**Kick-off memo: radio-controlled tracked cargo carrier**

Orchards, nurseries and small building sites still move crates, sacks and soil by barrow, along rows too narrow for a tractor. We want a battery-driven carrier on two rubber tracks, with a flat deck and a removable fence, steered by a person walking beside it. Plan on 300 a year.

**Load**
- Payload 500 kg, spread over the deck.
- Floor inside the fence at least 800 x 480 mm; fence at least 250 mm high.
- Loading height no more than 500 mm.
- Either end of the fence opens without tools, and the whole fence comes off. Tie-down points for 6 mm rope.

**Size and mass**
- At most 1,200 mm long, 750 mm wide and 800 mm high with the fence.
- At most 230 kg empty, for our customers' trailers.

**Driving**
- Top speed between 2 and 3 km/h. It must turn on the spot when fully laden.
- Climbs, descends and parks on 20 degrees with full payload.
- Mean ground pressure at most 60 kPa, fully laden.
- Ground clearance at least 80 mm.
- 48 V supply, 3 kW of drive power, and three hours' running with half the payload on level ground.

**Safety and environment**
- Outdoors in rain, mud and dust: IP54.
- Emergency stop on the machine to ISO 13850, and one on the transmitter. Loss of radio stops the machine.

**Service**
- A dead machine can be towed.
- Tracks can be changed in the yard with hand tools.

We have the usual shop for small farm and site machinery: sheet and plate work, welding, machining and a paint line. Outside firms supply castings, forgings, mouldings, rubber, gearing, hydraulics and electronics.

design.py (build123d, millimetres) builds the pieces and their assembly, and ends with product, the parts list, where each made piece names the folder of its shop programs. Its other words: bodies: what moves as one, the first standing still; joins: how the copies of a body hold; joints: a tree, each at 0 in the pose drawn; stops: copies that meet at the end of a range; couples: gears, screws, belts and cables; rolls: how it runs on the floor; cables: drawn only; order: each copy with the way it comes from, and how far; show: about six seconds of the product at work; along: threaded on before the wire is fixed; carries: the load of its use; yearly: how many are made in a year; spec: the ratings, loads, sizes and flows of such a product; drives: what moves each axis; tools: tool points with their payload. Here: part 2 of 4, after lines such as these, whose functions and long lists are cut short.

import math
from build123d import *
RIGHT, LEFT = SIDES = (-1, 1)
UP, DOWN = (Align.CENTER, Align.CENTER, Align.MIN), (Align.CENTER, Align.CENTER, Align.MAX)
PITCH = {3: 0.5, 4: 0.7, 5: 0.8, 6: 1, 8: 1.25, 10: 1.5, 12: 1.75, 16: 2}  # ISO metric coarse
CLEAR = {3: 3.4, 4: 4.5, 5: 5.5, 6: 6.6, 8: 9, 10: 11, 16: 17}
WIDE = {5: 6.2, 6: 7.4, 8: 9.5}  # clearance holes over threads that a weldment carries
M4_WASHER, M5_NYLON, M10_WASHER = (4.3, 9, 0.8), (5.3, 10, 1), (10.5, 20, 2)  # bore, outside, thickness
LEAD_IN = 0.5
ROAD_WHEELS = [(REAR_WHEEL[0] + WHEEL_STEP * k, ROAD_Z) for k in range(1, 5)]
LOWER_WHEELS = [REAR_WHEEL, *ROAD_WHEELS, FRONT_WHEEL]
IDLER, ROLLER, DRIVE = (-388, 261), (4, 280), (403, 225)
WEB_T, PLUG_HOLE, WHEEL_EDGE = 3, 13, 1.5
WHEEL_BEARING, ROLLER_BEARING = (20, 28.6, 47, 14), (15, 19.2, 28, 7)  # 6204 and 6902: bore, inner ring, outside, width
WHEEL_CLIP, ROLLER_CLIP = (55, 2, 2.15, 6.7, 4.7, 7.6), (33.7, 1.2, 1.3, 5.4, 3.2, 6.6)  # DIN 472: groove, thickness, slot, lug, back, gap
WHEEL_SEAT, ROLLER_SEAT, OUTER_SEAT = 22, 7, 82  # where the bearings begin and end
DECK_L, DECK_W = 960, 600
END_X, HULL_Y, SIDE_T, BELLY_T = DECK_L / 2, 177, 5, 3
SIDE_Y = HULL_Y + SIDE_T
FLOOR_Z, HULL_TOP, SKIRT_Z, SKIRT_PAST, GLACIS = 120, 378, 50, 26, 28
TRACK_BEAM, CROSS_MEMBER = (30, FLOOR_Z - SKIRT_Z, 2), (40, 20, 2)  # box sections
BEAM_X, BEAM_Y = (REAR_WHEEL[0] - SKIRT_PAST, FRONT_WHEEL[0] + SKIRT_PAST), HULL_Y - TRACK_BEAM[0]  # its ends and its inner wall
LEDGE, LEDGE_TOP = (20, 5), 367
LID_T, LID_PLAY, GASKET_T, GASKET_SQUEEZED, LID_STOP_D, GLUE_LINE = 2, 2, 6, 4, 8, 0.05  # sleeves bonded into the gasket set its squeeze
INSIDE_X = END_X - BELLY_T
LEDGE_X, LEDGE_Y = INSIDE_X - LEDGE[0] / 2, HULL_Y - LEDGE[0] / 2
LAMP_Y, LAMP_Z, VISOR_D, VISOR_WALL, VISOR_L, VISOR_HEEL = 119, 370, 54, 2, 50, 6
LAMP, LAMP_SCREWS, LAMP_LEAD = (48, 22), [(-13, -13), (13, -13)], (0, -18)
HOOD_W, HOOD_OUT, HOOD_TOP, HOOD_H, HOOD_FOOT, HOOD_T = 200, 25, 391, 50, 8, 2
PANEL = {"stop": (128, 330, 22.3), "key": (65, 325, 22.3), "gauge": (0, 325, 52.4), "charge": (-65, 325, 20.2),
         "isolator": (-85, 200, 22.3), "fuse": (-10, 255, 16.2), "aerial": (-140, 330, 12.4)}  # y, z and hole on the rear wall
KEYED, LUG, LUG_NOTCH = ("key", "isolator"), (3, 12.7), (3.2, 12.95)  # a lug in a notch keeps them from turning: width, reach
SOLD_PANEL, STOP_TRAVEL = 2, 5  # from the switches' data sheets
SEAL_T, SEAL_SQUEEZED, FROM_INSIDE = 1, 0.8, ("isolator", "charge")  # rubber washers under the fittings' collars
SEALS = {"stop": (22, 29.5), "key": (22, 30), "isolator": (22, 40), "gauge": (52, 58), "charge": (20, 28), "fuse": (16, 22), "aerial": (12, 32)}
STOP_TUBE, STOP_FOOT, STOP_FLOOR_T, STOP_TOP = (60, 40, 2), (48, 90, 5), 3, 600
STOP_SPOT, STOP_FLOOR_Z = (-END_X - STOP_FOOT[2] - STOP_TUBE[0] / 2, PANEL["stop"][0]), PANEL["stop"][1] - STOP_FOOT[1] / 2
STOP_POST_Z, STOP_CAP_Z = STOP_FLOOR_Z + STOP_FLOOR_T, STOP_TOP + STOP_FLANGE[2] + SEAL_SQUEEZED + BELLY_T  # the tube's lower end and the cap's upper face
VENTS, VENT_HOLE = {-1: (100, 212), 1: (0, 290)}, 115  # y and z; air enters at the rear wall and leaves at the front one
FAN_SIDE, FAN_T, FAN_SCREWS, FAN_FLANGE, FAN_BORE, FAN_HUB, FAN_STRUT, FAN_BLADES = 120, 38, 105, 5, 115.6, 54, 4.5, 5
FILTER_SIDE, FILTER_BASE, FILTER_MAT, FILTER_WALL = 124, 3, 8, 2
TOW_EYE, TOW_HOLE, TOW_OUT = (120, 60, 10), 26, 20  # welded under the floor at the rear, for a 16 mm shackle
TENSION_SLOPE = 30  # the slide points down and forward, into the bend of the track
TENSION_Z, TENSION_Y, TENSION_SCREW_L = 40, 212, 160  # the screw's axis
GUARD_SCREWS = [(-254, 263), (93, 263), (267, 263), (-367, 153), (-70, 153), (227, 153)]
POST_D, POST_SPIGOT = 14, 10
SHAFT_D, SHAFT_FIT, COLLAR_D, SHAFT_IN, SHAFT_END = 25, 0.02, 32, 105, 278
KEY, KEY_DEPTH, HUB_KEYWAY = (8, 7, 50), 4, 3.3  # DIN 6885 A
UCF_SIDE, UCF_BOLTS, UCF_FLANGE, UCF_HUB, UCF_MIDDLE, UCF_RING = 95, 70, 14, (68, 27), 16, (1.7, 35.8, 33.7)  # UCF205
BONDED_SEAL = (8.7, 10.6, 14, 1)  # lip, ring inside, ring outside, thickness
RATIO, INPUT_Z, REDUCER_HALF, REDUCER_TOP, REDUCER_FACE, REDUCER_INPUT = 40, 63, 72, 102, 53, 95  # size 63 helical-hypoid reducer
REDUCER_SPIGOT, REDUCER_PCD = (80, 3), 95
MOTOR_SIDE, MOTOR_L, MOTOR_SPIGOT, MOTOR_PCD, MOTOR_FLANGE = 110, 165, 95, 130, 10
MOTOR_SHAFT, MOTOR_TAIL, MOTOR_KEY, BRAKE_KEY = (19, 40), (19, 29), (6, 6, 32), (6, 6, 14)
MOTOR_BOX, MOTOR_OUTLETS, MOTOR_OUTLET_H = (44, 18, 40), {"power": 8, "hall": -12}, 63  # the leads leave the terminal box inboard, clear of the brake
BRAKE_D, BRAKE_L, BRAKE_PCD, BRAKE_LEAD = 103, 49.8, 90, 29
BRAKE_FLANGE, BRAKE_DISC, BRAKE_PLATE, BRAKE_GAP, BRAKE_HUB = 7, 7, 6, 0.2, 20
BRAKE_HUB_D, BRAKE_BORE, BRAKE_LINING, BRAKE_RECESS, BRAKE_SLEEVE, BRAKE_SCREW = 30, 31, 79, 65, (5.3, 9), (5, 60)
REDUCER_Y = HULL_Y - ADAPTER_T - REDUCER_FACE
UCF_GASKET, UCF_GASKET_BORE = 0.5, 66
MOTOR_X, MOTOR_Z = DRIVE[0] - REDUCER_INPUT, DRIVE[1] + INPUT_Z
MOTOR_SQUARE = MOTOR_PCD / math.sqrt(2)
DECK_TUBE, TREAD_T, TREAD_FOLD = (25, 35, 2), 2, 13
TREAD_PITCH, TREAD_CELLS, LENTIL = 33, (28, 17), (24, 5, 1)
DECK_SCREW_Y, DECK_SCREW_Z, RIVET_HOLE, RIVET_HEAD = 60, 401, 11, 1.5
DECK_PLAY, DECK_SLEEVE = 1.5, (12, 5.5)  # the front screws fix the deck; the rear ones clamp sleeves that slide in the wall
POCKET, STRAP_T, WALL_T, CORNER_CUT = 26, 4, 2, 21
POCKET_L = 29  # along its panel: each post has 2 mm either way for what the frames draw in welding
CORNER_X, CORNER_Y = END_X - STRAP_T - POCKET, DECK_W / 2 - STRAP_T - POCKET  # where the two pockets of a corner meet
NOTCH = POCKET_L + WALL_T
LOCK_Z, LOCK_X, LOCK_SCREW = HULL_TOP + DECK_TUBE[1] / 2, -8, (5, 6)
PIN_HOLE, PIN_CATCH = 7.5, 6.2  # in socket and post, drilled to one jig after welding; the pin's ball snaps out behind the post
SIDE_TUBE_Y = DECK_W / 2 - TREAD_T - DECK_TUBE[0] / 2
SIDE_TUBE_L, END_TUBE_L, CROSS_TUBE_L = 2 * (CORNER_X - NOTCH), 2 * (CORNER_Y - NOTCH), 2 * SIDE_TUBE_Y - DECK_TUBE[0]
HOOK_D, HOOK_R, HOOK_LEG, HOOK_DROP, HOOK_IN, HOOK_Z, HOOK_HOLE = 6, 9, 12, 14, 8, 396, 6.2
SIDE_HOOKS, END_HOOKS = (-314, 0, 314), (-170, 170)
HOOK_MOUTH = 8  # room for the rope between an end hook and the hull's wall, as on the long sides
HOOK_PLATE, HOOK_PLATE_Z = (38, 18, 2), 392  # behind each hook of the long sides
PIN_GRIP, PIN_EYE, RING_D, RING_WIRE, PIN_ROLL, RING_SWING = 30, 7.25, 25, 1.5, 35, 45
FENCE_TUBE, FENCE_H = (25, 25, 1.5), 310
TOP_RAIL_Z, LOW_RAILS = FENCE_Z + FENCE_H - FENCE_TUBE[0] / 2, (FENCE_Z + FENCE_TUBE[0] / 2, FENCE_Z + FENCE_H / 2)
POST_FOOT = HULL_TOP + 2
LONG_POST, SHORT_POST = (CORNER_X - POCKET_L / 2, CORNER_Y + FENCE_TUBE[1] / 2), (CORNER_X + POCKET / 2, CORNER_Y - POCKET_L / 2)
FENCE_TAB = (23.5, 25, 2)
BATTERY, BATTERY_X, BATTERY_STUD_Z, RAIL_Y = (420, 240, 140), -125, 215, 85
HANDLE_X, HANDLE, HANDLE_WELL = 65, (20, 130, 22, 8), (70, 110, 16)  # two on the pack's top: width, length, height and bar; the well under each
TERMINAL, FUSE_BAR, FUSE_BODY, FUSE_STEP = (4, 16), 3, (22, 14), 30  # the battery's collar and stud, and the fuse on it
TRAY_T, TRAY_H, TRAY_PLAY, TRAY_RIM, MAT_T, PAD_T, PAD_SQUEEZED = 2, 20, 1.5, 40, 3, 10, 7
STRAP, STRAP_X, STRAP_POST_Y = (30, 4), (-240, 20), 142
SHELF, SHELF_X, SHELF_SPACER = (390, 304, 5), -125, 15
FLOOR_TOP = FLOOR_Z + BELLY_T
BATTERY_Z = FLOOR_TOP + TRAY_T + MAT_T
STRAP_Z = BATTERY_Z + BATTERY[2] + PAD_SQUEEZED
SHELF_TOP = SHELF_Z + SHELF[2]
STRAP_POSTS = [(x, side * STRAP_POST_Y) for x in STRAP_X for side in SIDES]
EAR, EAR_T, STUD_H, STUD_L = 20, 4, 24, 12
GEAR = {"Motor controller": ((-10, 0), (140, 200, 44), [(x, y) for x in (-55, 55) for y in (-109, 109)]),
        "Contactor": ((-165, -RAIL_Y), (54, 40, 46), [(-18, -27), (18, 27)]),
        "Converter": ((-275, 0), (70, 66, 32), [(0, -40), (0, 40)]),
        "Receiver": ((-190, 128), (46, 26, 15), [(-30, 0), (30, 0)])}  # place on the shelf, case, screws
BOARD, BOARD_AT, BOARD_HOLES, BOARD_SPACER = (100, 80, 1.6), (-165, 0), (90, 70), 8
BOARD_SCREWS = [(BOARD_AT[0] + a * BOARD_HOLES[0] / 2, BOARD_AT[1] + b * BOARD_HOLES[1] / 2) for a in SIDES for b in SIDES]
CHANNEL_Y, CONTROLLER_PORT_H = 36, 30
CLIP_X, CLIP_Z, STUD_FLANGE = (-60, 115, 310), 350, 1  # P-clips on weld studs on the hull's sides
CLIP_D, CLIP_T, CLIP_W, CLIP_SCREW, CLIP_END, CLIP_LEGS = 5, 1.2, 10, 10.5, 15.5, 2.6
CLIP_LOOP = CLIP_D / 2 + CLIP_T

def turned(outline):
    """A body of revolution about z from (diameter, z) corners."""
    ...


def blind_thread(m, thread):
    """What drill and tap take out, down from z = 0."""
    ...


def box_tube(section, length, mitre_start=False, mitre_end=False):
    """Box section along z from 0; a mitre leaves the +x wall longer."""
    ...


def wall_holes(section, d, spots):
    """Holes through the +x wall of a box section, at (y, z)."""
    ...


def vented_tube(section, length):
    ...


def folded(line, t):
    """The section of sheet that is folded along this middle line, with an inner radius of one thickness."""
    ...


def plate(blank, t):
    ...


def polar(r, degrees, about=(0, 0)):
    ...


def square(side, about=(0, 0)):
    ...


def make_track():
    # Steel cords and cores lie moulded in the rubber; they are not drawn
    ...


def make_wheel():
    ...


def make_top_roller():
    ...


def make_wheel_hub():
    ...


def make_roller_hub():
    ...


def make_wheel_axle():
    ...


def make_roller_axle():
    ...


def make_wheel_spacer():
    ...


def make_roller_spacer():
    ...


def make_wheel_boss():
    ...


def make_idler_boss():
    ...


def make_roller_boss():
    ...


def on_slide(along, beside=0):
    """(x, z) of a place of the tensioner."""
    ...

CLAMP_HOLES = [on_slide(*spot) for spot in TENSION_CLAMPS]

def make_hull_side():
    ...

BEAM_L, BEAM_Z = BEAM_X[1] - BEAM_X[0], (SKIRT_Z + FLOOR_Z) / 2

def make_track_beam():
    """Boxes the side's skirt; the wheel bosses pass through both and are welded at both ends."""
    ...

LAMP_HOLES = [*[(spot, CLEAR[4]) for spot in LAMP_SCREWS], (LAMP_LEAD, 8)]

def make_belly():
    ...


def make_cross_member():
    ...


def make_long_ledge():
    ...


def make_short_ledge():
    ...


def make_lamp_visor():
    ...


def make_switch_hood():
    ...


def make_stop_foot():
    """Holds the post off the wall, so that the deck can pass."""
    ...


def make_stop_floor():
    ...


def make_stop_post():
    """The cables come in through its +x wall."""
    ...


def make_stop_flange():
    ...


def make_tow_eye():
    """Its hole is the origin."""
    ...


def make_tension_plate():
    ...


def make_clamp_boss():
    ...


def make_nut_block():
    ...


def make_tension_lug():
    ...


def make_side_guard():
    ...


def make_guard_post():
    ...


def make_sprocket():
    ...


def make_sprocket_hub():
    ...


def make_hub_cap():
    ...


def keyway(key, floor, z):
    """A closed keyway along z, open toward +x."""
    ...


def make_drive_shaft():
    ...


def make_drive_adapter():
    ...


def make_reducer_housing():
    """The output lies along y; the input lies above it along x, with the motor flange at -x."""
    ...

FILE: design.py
def make_reducer_wheel():
    # Hypoid wheel on the hollow output shaft, along z; its teeth are left out
    end = REDUCER_FACE + REDUCER_SPIGOT[1]
    with BuildPart() as wheel:
        Cylinder(22.5, 2 * end)
        Cylinder(30, 60)
        Cylinder(49.7, 24)
        Hole(SHAFT_D / 2)
        Box(SHAFT_D / 2 + HUB_KEYWAY, KEY[0], 2 * end, align=(Align.MIN, Align.CENTER, Align.CENTER), mode=Mode.SUBTRACT)
    return wheel.part


def make_reducer_pinion():
    mid = REDUCER_INPUT
    with BuildPart() as pinion:
        add(turned([(MOTOR_SHAFT[0], 5), (30, 5), (30, mid - 44.9), (36, mid - 44.9), (36, mid - 40), (26, mid - 40), (26, mid + 40), (36, mid + 40),
                    (36, mid + 44.9), (30, mid + 44.9), (30, mid + 58), (0, mid + 58), (0, MOTOR_SHAFT[1] + 2), (MOTOR_SHAFT[0], MOTOR_SHAFT[1] + 2)]))
        Box(MOTOR_SHAFT[0] / 2 + 2.8, MOTOR_KEY[0], MOTOR_SHAFT[1] + 2, align=(Align.MIN, Align.CENTER, Align.MIN), mode=Mode.SUBTRACT)
    return pinion.part


MOTOR_KEYS = [(MOTOR_KEY, MOTOR_SHAFT[0] / 2 - 3.5, MOTOR_SHAFT[1] - 18), (BRAKE_KEY, MOTOR_TAIL[0] / 2 - 3.5, -MOTOR_L - BRAKE_FLANGE - BRAKE_HUB / 2)]
BRAKE_HOLES = [polar(BRAKE_PCD / 2, angle) for angle in (90, 210, 330)]
MOTOR_BRAKE_HOLES = [polar(BRAKE_PCD / 2, 60 * k) for k in range(6)]


def make_motor_case():
    """The flange lies on z = 0 and the terminal box at +y."""
    with BuildPart() as case:
        with BuildSketch():
            Rectangle(MOTOR_SIDE, MOTOR_SIDE)
            Rectangle(MOTOR_SIDE + 4, MOTOR_SIDE + 4, rotation=45, mode=Mode.INTERSECT)
        extrude(amount=-MOTOR_L)
        with Locations((0, 0, -MOTOR_L / 2)):
            with PolarLocations(MOTOR_SIDE / 2, 4):
                with GridLocations(0, 9, 1, 5):
                    Box(8, 4.5, MOTOR_L - 44, mode=Mode.SUBTRACT)  # cooling ribs
        with BuildSketch():
            RectangleRounded(MOTOR_SIDE, MOTOR_SIDE, 6)
            with Locations(*square(MOTOR_SQUARE)):
                Circle(CLEAR[8] / 2, mode=Mode.SUBTRACT)
        extrude(amount=-MOTOR_FLANGE)
        Cylinder(MOTOR_SPIGOT / 2 - 0.02, 3, align=UP)
        with Locations((0, MOTOR_OUTLET_H - 1, -MOTOR_L)):
            Box(*MOTOR_BOX, align=UP)
        with Locations((0, 0, -MOTOR_L / 2)):
            Cylinder(28, MOTOR_L - 39.8, mode=Mode.SUBTRACT)
            Cylinder(10.1, 2 * MOTOR_L, mode=Mode.SUBTRACT)
        with Locations(*[(x, y, -MOTOR_L) for x, y in MOTOR_BRAKE_HOLES]):
            Cylinder(BRAKE_SCREW[0] / 2, 12, align=UP, mode=Mode.SUBTRACT)
    return case.part


def make_motor_rotor():
    (d, length), (tail_d, tail_l) = MOTOR_SHAFT, MOTOR_TAIL
    with BuildPart() as rotor:
        add(turned([(0, length), (d - 1, length), (d, length - LEAD_IN), (d, 0), (20, 0), (20, -20), (30, -20), (30, -30), (55, -30), (55, 30 - MOTOR_L),
                    (30, 30 - MOTOR_L), (30, 20 - MOTOR_L), (20, 20 - MOTOR_L), (20, -MOTOR_L), (tail_d, -MOTOR_L), (tail_d, -MOTOR_L - tail_l), (0, -MOTOR_L - tail_l)]))
        add([keyway(*place) for place in MOTOR_KEYS], mode=Mode.SUBTRACT)
    return rotor.part


def make_brake_body():
    """Steel friction flange, three sleeves and the coil's body; the leads leave at -y."""
    low = BRAKE_FLANGE + BRAKE_DISC + BRAKE_PLATE + BRAKE_GAP
    with BuildPart() as body:
        add(turned([(BRAKE_BORE, low), (BRAKE_D, low), (BRAKE_D, BRAKE_L - 1), (BRAKE_D - 2, BRAKE_L), (BRAKE_RECESS, BRAKE_L),
                    (BRAKE_RECESS, BRAKE_L - 0.8), (BRAKE_BORE, BRAKE_L - 0.8)]))
        add(make_ring(BRAKE_BORE, BRAKE_D, BRAKE_FLANGE))
        with Locations(*BRAKE_HOLES):
            Cylinder(BRAKE_SLEEVE[1] / 2, low, align=UP)
            Cylinder(BRAKE_SLEEVE[0] / 2, BRAKE_L, align=UP, mode=Mode.SUBTRACT)
    return body.part


def make_brake_plate():
    with BuildPart() as armature:
        with BuildSketch(Plane.XY.offset(BRAKE_FLANGE + BRAKE_DISC)):
            Circle(BRAKE_D / 2 - 0.5)
            Circle(BRAKE_BORE / 2, mode=Mode.SUBTRACT)
            with Locations(*BRAKE_HOLES):
                Circle(BRAKE_SLEEVE[1] / 2 + 0.2, mode=Mode.SUBTRACT)
        extrude(amount=BRAKE_PLATE)
    return armature.part


def make_brake_disc():
    with BuildPart() as disc:
        with Locations((0, 0, BRAKE_FLANGE)):
            Cylinder(BRAKE_LINING / 2, BRAKE_DISC, align=UP)
            Cylinder(BRAKE_HUB_D / 2, BRAKE_HUB, align=UP)
            Box(MOTOR_TAIL[0] / 2 + 2.8, BRAKE_KEY[0], BRAKE_HUB, align=(Align.MIN, Align.CENTER, Align.MIN), mode=Mode.SUBTRACT)
        Hole(MOTOR_TAIL[0] / 2)
    return disc.part


UCF_OUTLINE = (UCF_SIDE, UCF_SIDE, (UCF_SIDE - UCF_BOLTS) / 2)


def make_flange_gasket():
    """Oiled gasket paper: it keeps water from passing under the sealed bearing, and doesn't creep under the screws."""
    with BuildPart() as gasket:
        with BuildSketch():
            RectangleRounded(*UCF_OUTLINE)
            Circle(UCF_GASKET_BORE / 2, mode=Mode.SUBTRACT)
            with Locations(*square(UCF_BOLTS)):
                Circle(CLEAR[10] / 2, mode=Mode.SUBTRACT)
        extrude(amount=UCF_GASKET)
    return gasket.part


def make_flange_bearing_housing():
    with BuildPart() as housing:
        with BuildSketch():
            RectangleRounded(*UCF_OUTLINE)
        extrude(amount=UCF_FLANGE)
        with Locations((0, 0, UCF_FLANGE)):
            Cone(UCF_HUB[0] / 2 - 0.5, 0.46 * UCF_HUB[0], UCF_HUB[1] - UCF_FLANGE, align=UP)
        with Locations(Location((0, 0, 21.5), (0, -90, 0))):
            Cylinder(3.5, UCF_HUB[0] / 2 + 4, align=UP)  # grease nipple
            Cylinder(2.2, UCF_HUB[0] / 2 + 8, align=UP)
        with Locations((0, 0, UCF_MIDDLE)):
            Sphere(26.05, mode=Mode.SUBTRACT)
        Cylinder(0.42 * UCF_SIDE, 0.7 * UCF_FLANGE, mode=Mode.SUBTRACT)
        with Locations(*square(UCF_BOLTS)):
            Hole(12 / 2)
    return housing.part


def make_flange_bearing_outer_ring():
    with BuildPart() as ring:
        Sphere(26)
        Cylinder(30, 17, mode=Mode.INTERSECT)
        Cylinder(UCF_RING[2] / 2 + 0.05, 17, mode=Mode.SUBTRACT)
        with Locations((0, 0, -8.5), (0, 0, 8.5)):
            Cylinder(22.3, 2.4, mode=Mode.SUBTRACT)  # the seals lie a little deep
    return ring.part


def make_flange_bearing_inner_ring():
    length, d = UCF_RING[1] - UCF_RING[0], UCF_RING[2]
    with BuildPart() as ring:
        add(turned([(SHAFT_D, 0), (d - 1.2, 0), (d, 0.6), (d, length - 0.6), (d - 1.2, length), (SHAFT_D, length)]))
        for angle in (-100, 20):  # two grub screws
            side = Plane((*polar(d / 2, angle), length - 5), z_dir=(*polar(1, angle), 0))
            with Locations(side):
                Cylinder(3, 1.6, mode=Mode.SUBTRACT)
            with BuildSketch(side):
                RegularPolygon(1.5, 6, major_radius=False)
            extrude(amount=-3, mode=Mode.SUBTRACT)
    return ring.part


# ---------------------------------------------------------------- deck

TUBE_MID_Z = HULL_TOP + DECK_TUBE[1] / 2
SIDE_HOOK_HOLES = [(HOOK_Z - TUBE_MID_Z, SIDE_TUBE_L / 2 + x) for x in SIDE_HOOKS]
END_HOOK_HOLES = [(HOOK_Z - TUBE_MID_Z, END_TUBE_L / 2 + y) for y in END_HOOKS]
END_RIVET_HOLES = [(DECK_SCREW_Z - TUBE_MID_Z, END_TUBE_L / 2 + side * DECK_SCREW_Y) for side in SIDES]


def make_deck_side_tube():
    with BuildPart() as tube:
        add(box_tube(DECK_TUBE, SIDE_TUBE_L))
        add(wall_holes(DECK_TUBE, HOOK_HOLE, SIDE_HOOK_HOLES), mode=Mode.SUBTRACT)
    return tube.part


def make_deck_end_tube():
    with BuildPart() as tube:
        add(box_tube(DECK_TUBE, END_TUBE_L))
        add(wall_holes(DECK_TUBE, HOOK_HOLE, END_HOOK_HOLES), mode=Mode.SUBTRACT)
        add(wall_holes(DECK_TUBE, RIVET_HOLE, END_RIVET_HOLES), mode=Mode.SUBTRACT)
    return tube.part


def make_deck_cross_tube():
    return vented_tube(DECK_TUBE, CROSS_TUBE_L)


# The three strips of a corner socket lie about the point where its two pockets meet, with +x and +y outward.
def socket_strap_line():
    out = POCKET + STRAP_T / 2
    cut = out - CORNER_CUT + 1
    return [(-NOTCH, out), (cut, out), (out, cut), (out, -NOTCH)]


def socket_wall_line():
    back, mid = -POCKET_L - WALL_T / 2, -WALL_T / 2
    return [(back, POCKET), (back, mid), (mid, mid), (mid, back), (POCKET, back)]


def socket_divider_line():
    return [(WALL_T / 2, POCKET), (WALL_T / 2, WALL_T / 2), (POCKET, WALL_T / 2)]


def socket_strip(line, t):
    with BuildPart() as strip:
        extrude(folded(line, t), amount=DECK_TUBE[1] / 2, both=True)
    return strip.part


def make_socket_strap():
    with BuildPart() as strap:
        add(socket_strip(socket_strap_line(), STRAP_T))
        with Locations(Location((POCKET, -POCKET_L / 2, 0), (0, 90, 0))):
            Cylinder(PIN_HOLE / 2, 3 * STRAP_T, mode=Mode.SUBTRACT)
        with Locations(Location((LOCK_X, POCKET, 0), (90, 0, 0))):
            Cylinder(LOCK_SCREW[0] / 2, 3 * STRAP_T, mode=Mode.SUBTRACT)
    return strap.part


def make_socket_wall():
    with BuildPart() as wall:
        add(socket_strip(socket_wall_line(), WALL_T))
        with Locations(Location((0, -POCKET_L / 2, 0), (0, 90, 0))):
            Cylinder(PIN_HOLE / 2, 3 * WALL_T, mode=Mode.SUBTRACT)
    return wall.part


def make_socket_divider():
    return socket_strip(socket_divider_line(), WALL_T)


TREAD_NOTCHES = [(CORNER_X - NOTCH, CORNER_Y - WALL_T), (CORNER_X - WALL_T, CORNER_Y - NOTCH)]  # inner corners of the two steps


def lentils():
    # Place and angle of each raised lentil; the folds stay smooth
    half, reach = TREAD_PITCH / 2, LENTIL[0] / 2 + 1.5
    return [(half * i, half * j, 45 if j % 2 else -45) for j in range(-TREAD_CELLS[1], TREAD_CELLS[1] + 1) for i in range(-TREAD_CELLS[0], TREAD_CELLS[0] + 1)
            if (i + j) % 2 == 0 and not any(abs(half * i) > x - reach and abs(half * j) > y - reach for x, y in TREAD_NOTCHES)]


def tread_line():
    y, z = (DECK_W - TREAD_T) / 2, TREAD_T / 2
    return [(-y, TREAD_T - TREAD_FOLD), (-y, z), (y, z), (y, TREAD_T - TREAD_FOLD)]


def make_tread_plate():
    with BuildPart() as sheet:
        with BuildSketch(Plane.YZ):
            add(folded(tread_line(), TREAD_T))
        extrude(amount=END_X, both=True)
        with GridLocations(DECK_L, DECK_W, 2, 2):
            for notch_x, notch_y in TREAD_NOTCHES:
                Box(DECK_L - 2 * notch_x, DECK_W - 2 * notch_y, 3 * TREAD_FOLD, mode=Mode.SUBTRACT)
    with BuildPart() as lentil:  # embossed from below instead of rolled in
        with BuildSketch():
            SlotOverall(*LENTIL[:2])
        extrude(amount=LENTIL[2], taper=45)
    foot, *crown = lentil.faces().sort_by(Axis.Z)
    skin = sheet.faces()
    for face in skin.filter_by(Plane.XY).sort_by(SortBy.AREA)[-2:]:
        spots = [Location((x, y, face.center().Z), angle) for x, y, angle in lentils()]
        skin.remove(face)
        skin += [Face(face.outer_wire(), [spot * foot.outer_wire() for spot in spots]), *[spot * side for spot in spots for side in crown]]
    return Solid(Shell(skin))


def make_rope_hook():
    """It starts along z and turns down, toward -y."""
    with BuildPart() as hook:
        with BuildLine(Plane.YZ) as path:
            FilletPolyline((0, 0), (0, HOOK_LEG + HOOK_R), (-HOOK_R - HOOK_DROP, HOOK_LEG + HOOK_R), radius=HOOK_R)
        with BuildSketch():
            Circle(HOOK_D / 2)
        sweep(path=path.line)
        chamfer(hook.faces().sort_by(Axis.Y)[0].edges(), LEAD_IN)
    return hook.part


def make_hook_plate():
    """The hook's axis is the origin."""
    with BuildPart() as backing:
        with BuildSketch():
            with Locations((0, HOOK_PLATE_Z - HOOK_Z)):
                RectangleRounded(*HOOK_PLATE[:2], 2)
            Circle(HOOK_HOLE / 2, mode=Mode.SUBTRACT)
        extrude(amount=HOOK_PLATE[2])
    return backing.part


# ---------------------------------------------------------------- fence

FENCE_POST_L = TOP_RAIL_Z - POST_FOOT
LONG_RAIL_L, SHORT_RAIL_L = 2 * LONG_POST[0] - FENCE_TUBE[0], 2 * SHORT_POST[1] - FENCE_TUBE[0]


def make_side_post():
    """The tip of the post screw clamps it against the pocket's inner wall."""
    return box_tube(FENCE_TUBE, FENCE_POST_L, mitre_end=True)


def make_end_post():
    with BuildPart() as post:
        add(make_side_post())
        with Locations(Location((0, 0, LOCK_Z - POST_FOOT), (90, 0, 0))):
            Cylinder(PIN_CATCH / 2, 2 * FENCE_TUBE[0], mode=Mode.SUBTRACT)
    return post.part


def make_side_top_rail():
    return box_tube(FENCE_TUBE, 2 * LONG_POST[0], True, True)


def make_end_top_rail():
    return box_tube(FENCE_TUBE, 2 * SHORT_POST[1], True, True)


def make_side_rail():
    return vented_tube(FENCE_TUBE, LONG_RAIL_L)


def make_end_rail():
    return vented_tube(FENCE_TUBE, SHORT_RAIL_L)


def fence_tab_blank():
    """Its edge at x = 0 is welded to the end panel."""
    with BuildSketch() as blank:
        Rectangle(*FENCE_TAB[:2], align=(Align.MIN, Align.CENTER))
        fillet(blank.vertices().group_by(Axis.X)[-1], 2)
    return blank.sketch


def make_fence_tab():
    return plate(fence_tab_blank(), FENCE_TAB[2])


# ---------------------------------------------------------------- battery and shelf

TRAY_INSIDE = (BATTERY[0] + 2 * TRAY_PLAY, BATTERY[1] + 2 * TRAY_PLAY)
TRAY_FLAT = (TRAY_INSIDE[0] - 4 * TRAY_T, TRAY_INSIDE[1] - 4 * TRAY_T)  # ends short of the lips' bends
TRAY_WINDOW, TRAY_WINDOW_R = (BATTERY[0] - 2 * TRAY_RIM, BATTERY[1] - 2 * TRAY_RIM), 20
TRAY_LIPS = (300, 150)  # lengths of the long and the short lips


def tray_line(inside):
    half = (inside + TRAY_T) / 2
    return [(-half, TRAY_H), (-half, TRAY_T / 2), (half, TRAY_T / 2), (half, TRAY_H)]


def make_battery_tray():
    with BuildPart() as tray:
        Box(*TRAY_FLAT, TRAY_T, align=UP)
        for plane, inside, lip in ((Plane.YZ, TRAY_INSIDE[1], TRAY_LIPS[0]), (Plane.XZ, TRAY_INSIDE[0], TRAY_LIPS[1])):
            with BuildSketch(plane):
                add(folded(tray_line(inside), TRAY_T))
            extrude(amount=lip / 2, both=True)
        with BuildSketch():
            RectangleRounded(*TRAY_WINDOW, TRAY_WINDOW_R)
        extrude(amount=TRAY_T, mode=Mode.SUBTRACT)
    return tray.part


MAT, PAD = (BATTERY[0] - 6, BATTERY[1] - 6, 5), (STRAP[0], BATTERY[1] - 20, 3)


def make_battery_mat():
    with BuildPart() as mat:
        with BuildSketch():
            RectangleRounded(*MAT)
            RectangleRounded(*TRAY_WINDOW, TRAY_WINDOW_R, mode=Mode.SUBTRACT)
        extrude(amount=MAT_T)
    return mat.part


STRAP_POST_L, STRAP_THREAD = STRAP_Z - FLOOR_TOP, 9


def strap_post_outline():
    return [(POST_D, 0), (POST_D, STRAP_POST_L - LEAD_IN), (POST_D - 2 * LEAD_IN, STRAP_POST_L)]


def make_strap_post():
    with BuildPart() as post:
        add(turned([(0, 0), *strap_post_outline(), (0, STRAP_POST_L)]))
        add(Pos(0, 0, STRAP_POST_L) * blind_thread(6, STRAP_THREAD), mode=Mode.SUBTRACT)
    return post.part


def battery_strap_blank():
    with BuildSketch() as blank:
        RectangleRounded(STRAP[0], 2 * STRAP_POST_Y + 20, 5)
        with Locations((0, -STRAP_POST_Y), (0, STRAP_POST_Y)):
            Circle(WIDE[6] / 2, mode=Mode.SUBTRACT)
    return blank.sketch


def make_battery_strap():
    return plate(battery_strap_blank(), STRAP[1])


def make_strap_pad():
    with BuildPart() as pad:
        with BuildSketch():
            RectangleRounded(*PAD)
        extrude(amount=PAD_T)
    return pad.part


GEAR_SCREWS = [(x + a, y + b) for (x, y), _, screws in GEAR.values() for a, b in screws]
SHELF_TAPPED = {4: [(x - SHELF_X, y) for x, y in GEAR_SCREWS], 3: [(x - SHELF_X, y) for x, y in BOARD_SCREWS]}


def shelf_blank():
    with BuildSketch() as blank:
        RectangleRounded(*SHELF[:2], 8)
        with Locations(*[(x - SHELF_X, y) for x, y in STRAP_POSTS]):
            Circle(WIDE[6] / 2, mode=Mode.SUBTRACT)
    return blank.sketch


def make_shelf():
    """Carries the electrics and spreads the controller's heat."""
    with BuildPart() as shelf:
        add(plate(shelf_blank(), SHELF[2]))
        for m, spots in SHELF_TAPPED.items():
            with Locations(*spots):
                Hole(m / 2)
    return shelf.part


def make_control_board():
    with BuildPart() as board:
        Box(*BOARD, align=UP)
        with GridLocations(*BOARD_HOLES, 2, 2):
            Hole(3.2 / 2)
    return board.part


# ---------------------------------------------------------------- bought electrics


def make_battery():
    """Two handles on top; power studs and charge socket on the rear face."""
    width, length, height, bar = HANDLE
    with BuildPart() as pack:
        Box(*BATTERY, align=UP)
        fillet(pack.edges().filter_by(Axis.Z), 8)
        with Locations(*[(end * HANDLE_X, 0, BATTERY[2]) for end in SIDES]):
            Box(width, length, height, align=UP)
            Box(width, HANDLE_WELL[1], height - bar, align=UP, mode=Mode.SUBTRACT)
            Box(*HANDLE_WELL, align=DOWN, mode=Mode.SUBTRACT)
        for y, d, length in ((-RAIL_Y, 8, TERMINAL[1]), (RAIL_Y, 8, TERMINAL[1]), (-RAIL_Y, 24, TERMINAL[0]), (RAIL_Y, 24, TERMINAL[0]), (0, 20, 6)):
            with Locations(Location((-BATTERY[0] / 2, y, BATTERY_STUD_Z - BATTERY_Z), (0, -90, 0))):
                Cylinder(d / 2, length, align=UP)
    return pack.part


def eared_case(name, studs=()):
    """A case with screw ears at its foot, and power studs at (end, y)."""
    _, size, screws = GEAR[name]
    with BuildPart() as unit:
        Box(*size, align=UP)
        fillet(unit.edges().filter_by(Axis.Z), 2)
        with BuildSketch():
            with Locations(*screws):
                RectangleRounded(EAR, EAR, 3)
                Circle(CLEAR[4] / 2, mode=Mode.SUBTRACT)
        extrude(amount=EAR_T)
        for end, y in studs:
            with Locations(Location((end * size[0] / 2, y, STUD_H), (0, 90 * end, 0))):
                Cylinder(4, STUD_L, align=UP)
                Cylinder(7, 5, align=UP)
    return unit.part


def make_motor_controller():
    length, _, height = GEAR["Motor controller"][1]
    with BuildPart() as unit:
        add(eared_case("Motor controller", [(-1, -RAIL_Y), (-1, RAIL_Y)]))
        with Locations((0, 0, height)):
            with GridLocations(0, 12, 1, 15):
                Box(length, 7, 12, mode=Mode.SUBTRACT)  # cooling ribs
        with Locations(*[(length / 2, side * (CHANNEL_Y - y), CONTROLLER_PORT_H) for side in SIDES for y in MOTOR_OUTLETS.values()], (-length / 2, 0, CONTROLLER_PORT_H)):
            Box(12, 16, 14)  # keyed sockets
    return unit.part


def make_contactor():
    return eared_case("Contactor", [(-1, 0), (1, 0)])


def make_main_fuse():
    """Its bar goes over the battery's plus stud, at the origin; the fuse and the outgoing stud lie at +y."""
    side, h = FUSE_BODY
    with BuildPart() as fuse:
        with BuildSketch():
            with Locations((0, FUSE_STEP / 2)):
                RectangleRounded(side, FUSE_STEP + side, 3)
            Circle(8.4 / 2, mode=Mode.SUBTRACT)
        extrude(amount=FUSE_BAR)
        with Locations((0, FUSE_STEP, FUSE_BAR)):
            Box(side - 1, side - 1, h, align=UP)
            Cylinder(7, h + 5, align=UP)
            Cylinder(4, h + STUD_L, align=UP)
    return fuse.part


def make_converter():
    length, _, height = GEAR["Converter"][1]
    with BuildPart() as unit:
        add(eared_case("Converter"))
        with Locations((0, 0, height)):
            with GridLocations(0, 8, 1, 7):
                Box(length, 4, 8, mode=Mode.SUBTRACT)
    return unit.part


def make_receiver():
    return eared_case("Receiver")


def make_lamp():
    d, h = LAMP
    with BuildPart() as lamp:
        add(turned([(0, 0), (d, 0), (d, h), (d - 8, h), (d - 8, h - 1), (d - 6, h - 1), (d - 6, h - 3), (0, h - 3)]))
        with Locations(LAMP_LEAD):
            Cylinder(3.9, BELLY_T + 4, align=DOWN)  # the lead's boot
        with Locations(*LAMP_SCREWS):
            Cylinder(4 / 2, 10, align=UP, mode=Mode.SUBTRACT)
    return lamp.part


def make_lamp_seal():
    with BuildPart() as seal:
        Cylinder(LAMP[0] / 2, SEAL_T, align=UP)
        for spot, d in LAMP_HOLES:
            with Locations(spot):
                Hole(d / 2)
    return seal.part


def make_lamp_lens():
    d, h = LAMP
    return turned([(0, h - 3), (d - 6, h - 3), (d - 6, h - 1), (d - 8.2, h - 1), (d / 2, h + 1), (0, h + 1.5)])


def make_fan_frame():
    """The air leaves at z = 0, and the leads at -y."""
    with BuildPart() as frame:
        with BuildSketch(Plane.XY, Plane.XY.offset(FAN_T - FAN_FLANGE)):
            RectangleRounded(FAN_SIDE, FAN_SIDE, 4)
            with Locations(*square(FAN_SCREWS)):
                Circle(4.3 / 2, mode=Mode.SUBTRACT)
        extrude(amount=FAN_FLANGE)
        Cylinder(FAN_SIDE / 2 - 0.2, FAN_T, align=UP)
        Cylinder(FAN_BORE / 2, FAN_T, align=UP, mode=Mode.SUBTRACT)
        Cylinder(FAN_HUB / 2, FAN_STRUT, align=UP)
        for angle in (0, 90):
            Box(FAN_BORE + 1, 5, FAN_STRUT, rotation=(0, 0, angle), align=UP)
    return frame.part


def make_fan_rotor():
    low, high, tip = FAN_STRUT + 0.4, FAN_T - 0.5, FAN_BORE / 2 - 1.2
    with BuildPart() as rotor:
        with Locations((0, 0, (low + high) / 2)):
            with PolarLocations((FAN_HUB / 2 + tip) / 2, FAN_BLADES):
                Box(tip - FAN_HUB / 2 + 6, 36, 1.6, rotation=(55, 0, 0))
            Cylinder(FAN_HUB / 2, high - low)
            Cylinder(tip, high - low, mode=Mode.INTERSECT)
    return rotor.part


def make_filter_base():
    """Its bars keep fingers out when the cover is off."""
    with BuildPart() as base:
        with BuildSketch():
            Circle(VENT_HOLE / 2)
            with GridLocations(0, 10, 1, 10):
                Rectangle(FILTER_SIDE, 2, mode=Mode.SUBTRACT)
        openings = extrude(amount=FILTER_BASE, mode=Mode.PRIVATE)
        with BuildSketch():
            RectangleRounded(FILTER_SIDE, FILTER_SIDE, 4)
            with Locations(*square(FAN_SCREWS)):
                Circle(CLEAR[4] / 2, mode=Mode.SUBTRACT)
        extrude(amount=FILTER_BASE)
        add(openings, mode=Mode.SUBTRACT)
    return base.part


def make_filter_seal():
    with BuildPart() as seal:
        with BuildSketch():
            RectangleRounded(FILTER_SIDE + 2 * FILTER_WALL, FILTER_SIDE + 2 * FILTER_WALL, 4 + FILTER_WALL)
            Circle(VENT_HOLE / 2, mode=Mode.SUBTRACT)
            with Locations(*square(FAN_SCREWS)):
                Circle(4 / 2, mode=Mode.SUBTRACT)
        extrude(amount=SEAL_T)
    return seal.part


def make_filter_mat():
    with BuildPart() as mat:
        with Locations((0, 0, FILTER_BASE)):
            Cylinder(FILTER_SIDE / 2 - 1, FILTER_MAT, align=UP)
    return mat.part


def make_filter_cover():
    """It clips over the base; its louvres open downward, toward -y."""
    side, inside = FILTER_SIDE + 2 * FILTER_WALL, FILTER_BASE + FILTER_MAT
    with BuildPart() as cover:
        with BuildSketch():
            RectangleRounded(side, side, 4 + FILTER_WALL)
        extrude(amount=inside + 2 * FILTER_WALL)
        with BuildSketch():
            RectangleRounded(FILTER_SIDE, FILTER_SIDE, 4)
        extrude(amount=inside, mode=Mode.SUBTRACT)
        with Locations((0, 0, inside + FILTER_WALL)):
            with GridLocations(0, 8, 1, 13):
                Box(FAN_SCREWS, 4, 6 * FILTER_WALL, rotation=(45, 0, 0), mode=Mode.SUBTRACT)
    return cover.part


# Panel fittings stand on the wall's outer face, z = 0.
def panel_nut(thread, across, h):
    with BuildPart() as nut:
        with BuildSketch():
            RegularPolygon(across / 2, 6 if thread < 30 else 12, major_radius=False)
            Circle(thread / 2, mode=Mode.SUBTRACT)
        extrude(amount=h)
    return nut.part


def ring_nut(d, h, grip_r, grips_at):
    """It is drawn behind a panel of SOLD_PANEL."""
    with BuildPart() as nut:
        with BuildSketch(Plane.XY.offset(-SOLD_PANEL)):
            Circle(d / 2)
            Circle(22 / 2, mode=Mode.SUBTRACT)
            with PolarLocations(grips_at, 12):
                Circle(grip_r, mode=Mode.SUBTRACT)
        extrude(amount=-h)
    return nut.part


def make_stop_body():
    return turned([(0, -13), (22, -13), (22, 0), (29.5, 0), (29.5, 10), (27.5, 11), (18.4, 11), (18.4, 5), (0, 5)])


def make_stop_head():
    with BuildPart() as head:
        with Locations((0, 0, 20)):
            Cylinder(20, 19, align=UP)
        fillet(head.edges().group_by(Axis.Z)[-1], 9.5)
        with Locations((0, 0, 10.2)):
            Cylinder(9, 10, align=UP)
    return head.part


def make_stop_contacts():
    with BuildPart() as block:
        with Locations((0, 0, -13)):
            Box(29.5, 29.5, 6, align=DOWN)
            Box(20, 38, 34, align=DOWN)
    return block.part


def make_key_body():
    with BuildPart() as body:
        add(turned([(0, -2), (16, -2), (16, -16), (22, -16), (22, 0), (30, 0), (30, 7.5), (27, 9), (19.3, 9), (19.3, 2), (0, 2)]))
        with Locations((0, LUG[1])):
            Box(LUG[0], 2.4, 1.6, align=(Align.CENTER, Align.MAX, Align.MAX))
        with Locations((0, 0, -16)):
            Box(3.1, 22, 2, align=UP, mode=Mode.SUBTRACT)  # takes the rib of the contacts' carrier
    return body.part


def make_key_lock():
    with BuildPart() as lock:
        with Locations((0, 0, 2)):
            Cylinder(9.5, 8.5, align=UP)
            Box(2, 8, 22, align=UP)
        with BuildSketch(Plane.YZ):
            with Locations((0, 32)):
                RectangleRounded(24, 20, 7)
            with Locations((0, 37)):
                Circle(2.5, mode=Mode.SUBTRACT)
        extrude(amount=1, both=True)
    return lock.part


def make_key_contacts():
    with BuildPart() as block:
        with Locations((0, 0, -12)):
            Box(30, 34, 8, align=DOWN)
            Cylinder(11.05, 4, align=DOWN, mode=Mode.SUBTRACT)
        with Locations((0, 0, -16)):
            Box(3, 23, 1.9, align=UP)
        with Locations((0, 0, -20)):
            Box(9.8, 40, 25, align=DOWN)
        with Locations((0, -20, -37), (0, 20, -37)):
            Box(5, 8, 4, mode=Mode.SUBTRACT)  # wire entries
    return block.part


ISOLATOR_DEPTH, ISOLATOR_STUDS = 45, (-15, 15)


def make_isolator_body():
    with BuildPart() as body:
        add(turned([(0, -ISOLATOR_DEPTH), (48, -ISOLATOR_DEPTH), (48, -BELLY_T), (22, -BELLY_T), (22, 16), (12.2, 16), (12.2, 2), (0, 2)]))
        Box(*LUG, BELLY_T, align=(Align.CENTER, Align.MIN, Align.MAX))
        with Locations(*[(0, y, -ISOLATOR_DEPTH) for y in ISOLATOR_STUDS]):
            Cylinder(4, STUD_L, align=DOWN)
            Cylinder(7, 5, align=DOWN)
    return body.part


def make_isolator_handle():
    with BuildPart() as handle:
        with Locations((0, 0, 2)):
            Cylinder(6, 20, align=UP)
        with BuildSketch(Plane.XY.offset(20)):
            SlotOverall(50, 12)
        extrude(amount=14)
    return handle.part


def make_gauge():
    return turned([(0, -32), (52, -32), (52, 0), (58, 0), (58, 3), (55, 5), (46, 5), (46, 4), (0, 4)])


def make_charge_socket():
    """It comes through the wall from inside, and its contacts lie sunk."""
    with BuildPart() as socket:
        add(turned([(0, -11.5), (20, -11.5), (20, -5.5), (28, -5.5), (28, -BELLY_T), (20, -BELLY_T), (20, 12), (0, 12)]))
        with Locations((0, 0, 12)):
            with PolarLocations(5.5, 3):
                Cylinder(1.5, 12, align=DOWN, mode=Mode.SUBTRACT)
    return socket.part


def make_charge_cap():
    return turned([(20, 4), (25, 4), (25, 13), (23, 14), (0, 14), (0, 12), (20, 12)])


FUSE_DEPTH = 42


def make_key_fuse():
    # The fuse lies inside the holder, and comes out with the cap
    return turned([(0, -FUSE_DEPTH), (14, -FUSE_DEPTH), (14, -14), (16, -14), (16, 0), (22, 0), (22, 4), (12, 4), (12, -8), (0, -8)])


def make_key_fuse_cap():
    return turned([(0, -5), (12, -5), (12, 4), (19, 4), (19, 13), (17, 14), (0, 14)])


def make_aerial():
    return turned([(0, -14), (12, -14), (12, 0), (32, 0), (32, 8), (26, 18), (16, 24), (0, 25)])


# ---------------------------------------------------------------- standard parts


def shank(m, length):
    tip = min(0.6, 0.12 * m)
    return [(0, -length), (m - 2 * tip, -length), (m, tip - length), (m, 0)]


def with_socket(outline, key, top, depth):
    with BuildPart() as screw:
        add(turned(outline))
        with BuildSketch(Plane.XY.offset(top)):
            RegularPolygon(key / 2, 6, major_radius=False)
        extrude(amount=-depth, mode=Mode.SUBTRACT)
    return screw.part


def make_cap_screw(m, length):
    head, key = {3: (5.5, 2.5), 4: (7, 3), 5: (8.5, 4), 8: (13, 6), 10: (16, 8)}[m]
    return with_socket([*shank(m, length), (head, 0), (head, 0.9 * m), (head - 0.18 * m, m), (0, m)], key, m, 0.55 * m)


def make_button_screw(m, length):
    head, key, h = {4: (7.6, 2.5, 2.2), 5: (9.5, 3, 2.75), 6: (10.5, 4, 3.3), 8: (14, 5, 4.4), 10: (17.5, 6, 5.5)}[m]
    return with_socket([*shank(m, length), (head, 0), (head, 0.15 * h), (0.9 * head, 0.4 * h), (0.7 * head, 0.75 * h), (0.45 * head, h), (0, h)], key, h, 0.6 * h)


def hexagon(across, h):
    with BuildPart() as block:
        with BuildSketch():
            RegularPolygon(across / 2, 6, major_radius=False)
        extrude(amount=h)
        edge = 0.06 * across
        add(turned([(0, 0), (across, 0), (1.16 * across, edge), (1.16 * across, h - edge), (across, h), (0, h)]), mode=Mode.INTERSECT)
    return block.part


def make_tension_screw():
    with BuildPart() as bolt:
        add(hexagon(24, 10))
        add(turned([*shank(16, TENSION_SCREW_L), (0, 0)]))
    return bolt.part


def make_thin_nut():
    with BuildPart() as nut:
        add(hexagon(24, 8))
        Hole(16 / 2)
    return nut.part


def make_lock_nut(m):
    across, body, h, collar = {4: (7, 3.2, 5, (6.6, 5.6)), 8: (13, 6.8, 9.2, (12.2, 10.4))}[m]
    with BuildPart() as nut:
        add(hexagon(across, body))
        add(turned([(0, body), (collar[0], body), (collar[1], h), (0, h)]))
        Hole(m / 2)
    return nut.part

def make_weld_stud():
    return turned([(0, 0), (5.5, 0), (5.5, 0.75), (5, STUD_FLANGE), (3.5, STUD_FLANGE), (3.5, 2), (4, 2), (4, 9.6), (3.2, 10), (0, 10)])


def make_seal_lip():
    lip, ring, _, t = BONDED_SEAL
    return turned([(lip, 0.3), (lip + 0.5, -0.15), (lip + 1, -0.15), (ring, 0), (ring, t), (lip + 1, t + 0.15), (lip + 0.5, t + 0.15), (lip, t - 0.3)])


def make_ring(bore, d, h):
    return turned([(bore, 0), (d, 0), (d, h), (bore, h)])


def make_seal(name):
    with BuildPart() as seal:
        add(make_ring(*SEALS[name], SEAL_T))
        if name in KEYED:
            Box(*LUG, SEAL_T, align=(Align.CENTER, Align.MIN, Align.MIN), mode=Mode.SUBTRACT)
    return seal.part


def make_inner_ring(bearing):
    # The wheels' bearings have rubber seals on both sides (2RS); balls and seals are drawn as part of the outer ring
    return make_ring(bearing[0], bearing[1], bearing[3])


def make_outer_ring(bearing):
    _, inner, d, h = bearing
    return turned([(inner + 0.1, 0.3), (0.85 * d, 0.3), (0.85 * d, 0), (d, 0), (d, h), (0.85 * d, h), (0.85 * d, h - 0.3), (inner + 0.1, h - 0.3)])


def make_circlip(clip):
    groove, t, _, lug, back, gap = clip
    r = groove / 2
    with BuildPart() as ring:
        with BuildSketch():
            Circle(r)
            with Locations((0, -0.2 * back)):
                Circle(r - 0.8 * back, mode=Mode.SUBTRACT)
            with Locations(*[polar(r - lug / 2 - 0.1, -90 + side * math.degrees((gap + lug) / 2 / (r - lug / 2))) for side in SIDES]):
                Circle(lug / 2)
                Circle(1.25, mode=Mode.SUBTRACT)
            Rectangle(gap, 2 * r, align=(Align.CENTER, Align.MAX), mode=Mode.SUBTRACT)
        extrude(amount=t)
    return ring.part


def make_hole_plug():
    with BuildPart() as plug:
        add(turned([(0, 1.5), (14, 1.4), (16.5, 1), (16.5, 0), (PLUG_HOLE - 0.1, 0), (PLUG_HOLE - 0.1, -WEB_T - 0.05), (PLUG_HOLE + 0.7, -WEB_T - 0.5),
                    (PLUG_HOLE - 1.1, -9.5), (PLUG_HOLE - 2.3, -9.5), (PLUG_HOLE - 2.3, 0), (0, 0)]))
        with Locations((0, 0, -0.8)):
            with PolarLocations(PLUG_HOLE / 2, 4):
                Box(PLUG_HOLE / 2, 1.6, 10, align=DOWN, mode=Mode.SUBTRACT)
    return plug.part


def make_key(key):
    with BuildPart() as bar:
        with BuildSketch():
            SlotOverall(key[2], key[0])
        extrude(amount=key[1])
    return bar.part


def make_rivet_nut():
    # Setting folds its neck behind the tube's wall; it is drawn as sold
    return turned([(9, RIVET_HEAD), (16, RIVET_HEAD), (16, 0), (10.9, 0), (10.9, -16.5), (8, -16.5), (8, -8.5), (9, -8.5)])


def make_cable_clip():
    # The cable runs along y and the stud is at +x; both legs are drawn as one
    with BuildPart() as clip:
        with BuildSketch(Plane.XZ):
            Rectangle(CLIP_END, CLIP_LEGS, align=Align.MIN)
            with Locations((0, CLIP_LOOP)):
                Circle(CLIP_LOOP)
                Circle(CLIP_D / 2, mode=Mode.SUBTRACT)
        extrude(amount=CLIP_W / 2, both=True)
        with Locations((CLIP_SCREW, 0, CLIP_LEGS)):
            Hole(4.4 / 2)
    return clip.part


def make_standoff(m, length, stud, across, depth):
    neck, core = 1.5 * PITCH[m], m - 1.3 * PITCH[m]
    with BuildPart() as standoff:
        add(Rot(0, 0, 30) * hexagon(across, length))
        add(turned([*shank(m, stud)[:-1], (m, -neck), (core, -neck), (core, 0), (0, 0)]))
        with Locations((0, 0, length)):
            Cylinder(m / 2, depth, align=DOWN, mode=Mode.SUBTRACT)
    return standoff.part


RING_PLACE = Pos(0, 0, PIN_EYE) * Rot(RING_SWING, 0, 0) * Pos(0, 0, -PIN_EYE)


def make_pin_ring():
    with BuildPart() as ring:
        with Locations(Location((0, 0, PIN_EYE + (RING_D - RING_WIRE) / 2), (90, 0, 0))):
            Torus((RING_D - RING_WIRE) / 2, RING_WIRE / 2)
    return ring.part


def make_detent_pin():
    tip = -PIN_GRIP - 7
    with BuildPart() as pin:
        add(turned([(0, tip), (4.2, tip), (6, tip + 0.9), (6, 0), (10, 0), (10, 2), (6, 2), (6, 9.2), (4.4, 10), (0, 10)]))
        with Locations((-3, 0, 2), (3, 0, 2)):
            Box(2.5, 6, 8, align=UP, mode=Mode.SUBTRACT)
        with Locations(Location((0, 0, PIN_EYE), (0, 90, 0))):
            Cylinder(2.5 / 2, 6, mode=Mode.SUBTRACT)
        with Locations((2.3, 0, -PIN_GRIP - 1.25)):
            Sphere(1.25)
    return pin.part


# ---------------------------------------------------------------- places

FORWARD, BACKWARD, UPWARD, DOWNWARD = (1, 0, 0), (-1, 0, 0), (0, 0, 1), (0, 0, -1)


def across(side):
    return 0, side, 0


def outward(side, spot, y):
    """At (x, z), y from the middle, with the piece's z pointing away from it."""
    return Location((spot[0], side * y, spot[1]), (-90 * side, 0, 0))


def upright(side, y, t, spot=(0, 0)):
    """A plate that stands between y and y + t, the same way round on both sides."""
    return Location((spot[0], -y if side == RIGHT else y + t, spot[1]), (90, 0, 0))


def aimed(origin, x_dir, z_dir):
    return Plane(origin, x_dir=x_dir, z_dir=z_dir).location


def on_wall(end, y, z, out=0):
    """On an end wall's outer face, with the piece's y up."""
    return aimed((end * (END_X + out), y, z), (0, end, 0), (end, 0, 0))


def on_panel(name, out=0):
    """On the rear wall; the stop button sits face up on its post's cap."""
    if name == "stop":
        return aimed((*STOP_SPOT, STOP_CAP_Z + out), across(RIGHT), UPWARD)
    return on_wall(-1, *PANEL[name][:2], out)


def on_seal(name):
    """A fitting, lifted off the wall by its washer."""
    return on_panel(name, -SEAL_SQUEEZED if name in FROM_INSIDE else SEAL_SQUEEZED)


def under_collar(name):
    return on_panel(name, -BELLY_T - SEAL_SQUEEZED if name in FROM_INSIDE else SEAL_SQUEEZED - SEAL_T)


def at_vent(end, spot=(0, 0), out=0):
    """On the filter's seal."""
    return on_wall(end, *shifted(VENTS[end], spot), SEAL_SQUEEZED + out)


def at_clip(side, x, z, off):
    return aimed((x, side * (HULL_Y - off), z), DOWNWARD, (0, -side, 0))


def at_pin(end, side):
    return on_wall(end, side * SHORT_POST[1], LOCK_Z) * Rot(0, 0, -end * side * PIN_ROLL)


def on_terminal(out):
    """On the battery's plus stud, with the piece's y down."""
    return aimed((BATTERY_FACE - TERMINAL[0] - out, -RAIL_Y, BATTERY_STUD_Z), (0, 1, 0), BACKWARD)


def on_shelf(name):
    return Pos(*GEAR[name][0], SHELF_TOP)


def at_motor(side):
    return aimed((MOTOR_X, side * REDUCER_Y, MOTOR_Z), (0, 1, 0), (1, 0, 0))


def at_brake(side):
    """Its leads point to the middle of the hull."""
    return aimed((MOTOR_X - MOTOR_L, side * REDUCER_Y, MOTOR_Z), (0, 0, side), (-1, 0, 0))


def in_keyway(floor, z):
    return aimed((floor, 0, z), (0, 0, 1), (1, 0, 0))


def at_corner(end, side):
    """A socket strip; at two of the corners it is turned over."""
    return aimed((end * CORNER_X, side * CORNER_Y, LOCK_Z), (end, 0, 0), (0, 0, end * side))


SLIDE = (math.cos(math.radians(TENSION_SLOPE)), 0, -math.sin(math.radians(TENSION_SLOPE)))


def at_tension_screw(side, along):
    x, z = on_slide(along, TENSION_Z)
    return aimed((x, side * TENSION_Y, z), Vector(across(side)).cross(Vector(SLIDE)), SLIDE)


def lying(start, along, x_dir):
    """A tube from its start."""
    return aimed(start, x_dir, along)


def shifted(spot, by):
    return spot[0] + by[0], spot[1] + by[1]


WHEELS = [(side, spot) for side in SIDES for spot in [*LOWER_WHEELS, IDLER]]
ROLLERS = [(side, ROLLER) for side in SIDES]
CORNERS = [(end, side) for end in SIDES for side in SIDES]
WHEEL_SEATS = (WHEEL_SEAT, OUTER_SEAT - WHEEL_BEARING[3])
ROLLER_SEATS = (ROLLER_SEAT, OUTER_SEAT - ROLLER_BEARING[3])
CLAMPS = [(side, spot) for side in SIDES for spot in CLAMP_HOLES]
UCF_SCREWS = [(side, spot) for side in SIDES for spot in square(UCF_BOLTS, DRIVE)]
HOOK_PLACES = [*[aimed((x, side * (SIDE_TUBE_Y + DECK_TUBE[0] / 2 - HOOK_IN), HOOK_Z), (-side, 0, 0), across(side)) for side in SIDES for x in SIDE_HOOKS],
               *[on_wall(end, y, HOOK_Z, HOOK_MOUTH + HOOK_D / 2 - HOOK_LEG - HOOK_R) for end in SIDES for y in END_HOOKS]]
LID_Z, BATTERY_FACE = LEDGE_TOP + GASKET_SQUEEZED, BATTERY_X - BATTERY[0] / 2
FAN_PLACE = aimed((FAN_T - INSIDE_X, *VENTS[-1]), (0, 1, 0), BACKWARD)  # leads up
VENT_SCREWS = {-1: (20, BELLY_T + FAN_FLANGE), 1: (12, BELLY_T)}  # length, and how far in the nut lies

if __name__ == "__main__":
    hull_side, cross_member, long_ledge, short_ledge, visor = make_hull_side(), make_cross_member(), make_long_ledge(), make_short_ledge(), make_lamp_visor()
    wheel_boss, idler_boss, roller_boss, guard_post, strap_post = make_wheel_boss(), make_idler_boss(), make_roller_boss(), make_guard_post(), make_strap_post()
    tension_plate, nut_block, tension_lug, tension_screw, thin_nut = make_tension_plate(), make_nut_block(), make_tension_lug(), make_tension_screw(), make_thin_nut()
    wheel, roller, wheel_spacer, roller_spacer, plug = make_wheel(), make_top_roller(), make_wheel_spacer(), make_roller_spacer(), make_hole_plug()
    wheel_axle, roller_axle, track_beam, clamp_boss = make_wheel_axle(), make_roller_axle(), make_track_beam(), make_clamp_boss()
    wheel_hub, roller_hub, hook_plate, button10 = make_wheel_hub(), make_roller_hub(), make_hook_plate(), make_button_screw(10, 25)
    wheel_inner, wheel_outer, wheel_clip = make_inner_ring(WHEEL_BEARING), make_outer_ring(WHEEL_BEARING), make_circlip(WHEEL_CLIP)
    roller_inner, roller_outer, roller_clip = make_inner_ring(ROLLER_BEARING), make_outer_ring(ROLLER_BEARING), make_circlip(ROLLER_CLIP)
    track, guard, sprocket, hub, shaft, adapter = make_track(), make_side_guard(), make_sprocket(), make_sprocket_hub(), make_drive_shaft(), make_drive_adapter()
    reducer, gear_wheel, pinion, motor, rotor = make_reducer_housing(), make_reducer_wheel(), make_reducer_pinion(), make_motor_case(), make_motor_rotor()
    brake, brake_plate, brake_disc = make_brake_body(), make_brake_plate(), make_brake_disc()
    ucf, ucf_outer, ucf_inner = make_flange_bearing_housing(), make_flange_bearing_outer_ring(), make_flange_bearing_inner_ring()
    shaft_key, motor_key, brake_key = make_key(KEY), make_key(MOTOR_KEY), make_key(BRAKE_KEY)
    side_tube, end_tube, cross_tube, hook = make_deck_side_tube(), make_deck_end_tube(), make_deck_cross_tube(), make_rope_hook()
    socket_strap, socket_wall, divider, rivet_nut = make_socket_strap(), make_socket_wall(), make_socket_divider(), make_rivet_nut()
    side_post, end_post, side_top, end_top = make_side_post(), make_end_post(), make_side_top_rail(), make_end_top_rail()
    side_rail, end_rail, tab, pin, ring, post_screw = make_side_rail(), make_end_rail(), make_fence_tab(), make_detent_pin(), make_pin_ring(), make_button_screw(*LOCK_SCREW)
    strap, pad, lamp, lens, lamp_seal = make_battery_strap(), make_strap_pad(), make_lamp(), make_lamp_lens(), make_lamp_seal()
    filter_seal, filter_base, filter_mat, filter_cover = make_filter_seal(), make_filter_base(), make_filter_mat(), make_filter_cover()
    shelf_spacer, board_spacer = make_standoff(6, SHELF_SPACER, 10, 10, 12), make_standoff(3, BOARD_SPACER, 6, 5.5, 6)
    m3x6, m4x10, brake_screw, m5x12, m8x20 = make_cap_screw(3, 6), make_cap_screw(4, 10), make_cap_screw(*BRAKE_SCREW), make_cap_screw(5, 12), make_cap_screw(8, 20)
    m4x12, m8x25, m10x25, m10x40 = make_cap_screw(4, 12), make_cap_screw(8, 25), make_cap_screw(10, 25), make_cap_screw(10, 40)
    button5, button6, button8x20, button8x25 = make_button_screw(5, 12), make_button_screw(6, 12), make_button_screw(8, 20), make_button_screw(8, 25)
    fan_screw, vent_screw, lock_nut = make_button_screw(4, VENT_SCREWS[-1][0]), make_button_screw(4, VENT_SCREWS[1][0]), make_lock_nut(4)
    cable_clip, weld_stud, washer4 = make_cable_clip(), make_weld_stud(), make_ring(*M4_WASHER)
    lid_stop, lid_washer, deck_sleeve = make_ring(5.3, LID_STOP_D, GASKET_SQUEEZED), make_ring(*M5_NYLON), make_ring(8.4, *DECK_SLEEVE)
    washer, hub_cap, flange_gasket, seal_ring, seal_lip = make_ring(*M10_WASHER), make_hub_cap(), make_flange_gasket(), make_ring(*BONDED_SEAL[1:]), make_seal_lip()

    assembly = Compound(children=[
        Location() * make_belly(),  # Belly-1
        *[upright(s, HULL_Y, SIDE_T) * hull_side for s in SIDES],  # Hull side
        *[lying((BEAM_X[0], s * (BEAM_Y + TRACK_BEAM[0] / 2), BEAM_Z), (1, 0, 0), (0, 1, 0)) * track_beam for s in SIDES],  # Track beam
        *[lying((x, -BEAM_Y, FLOOR_Z - CROSS_MEMBER[1] / 2), (0, 1, 0), (1, 0, 0)) * cross_member for x, _ in ROAD_WHEELS],  # Cross member
        *[Pos(0, s * LEDGE_Y, LEDGE_TOP - LEDGE[1] / 2) * long_ledge for s in SIDES],  # Long ledge
        *[Location((e * LEDGE_X, 0, LEDGE_TOP - LEDGE[1] / 2), 90) * short_ledge for e in SIDES],  # Short ledge
        *[on_wall(1, s * LAMP_Y, LAMP_Z) * Rot(0, 0, 90) * visor for s in SIDES],  # Lamp visor
        on_wall(-1, 0, HOOD_TOP) * make_switch_hood(),  # Switch hood-1
        on_wall(-1, *PANEL["stop"][:2]) * make_stop_foot(),  # Stop foot-1
        Pos(*STOP_SPOT, STOP_FLOOR_Z) * make_stop_floor(),  # Stop floor-1
        Pos(*STOP_SPOT, STOP_POST_Z) * make_stop_post(),  # Stop post-1
        Pos(*STOP_SPOT, STOP_TOP) * make_stop_flange(),  # Stop flange-1
        Pos(-END_X - TOW_OUT, 0, FLOOR_Z - TOW_EYE[2]) * make_tow_eye(),  # Tow eye-1
        *[outward(s, p, SIDE_Y) * wheel_boss for s in SIDES for p in LOWER_WHEELS],  # Wheel boss
        *[outward(s, ROLLER, SIDE_Y) * roller_boss for s in SIDES],  # Roller boss
        *[outward(s, p, SIDE_Y) * guard_post for s in SIDES for p in GUARD_SCREWS],  # Guard post
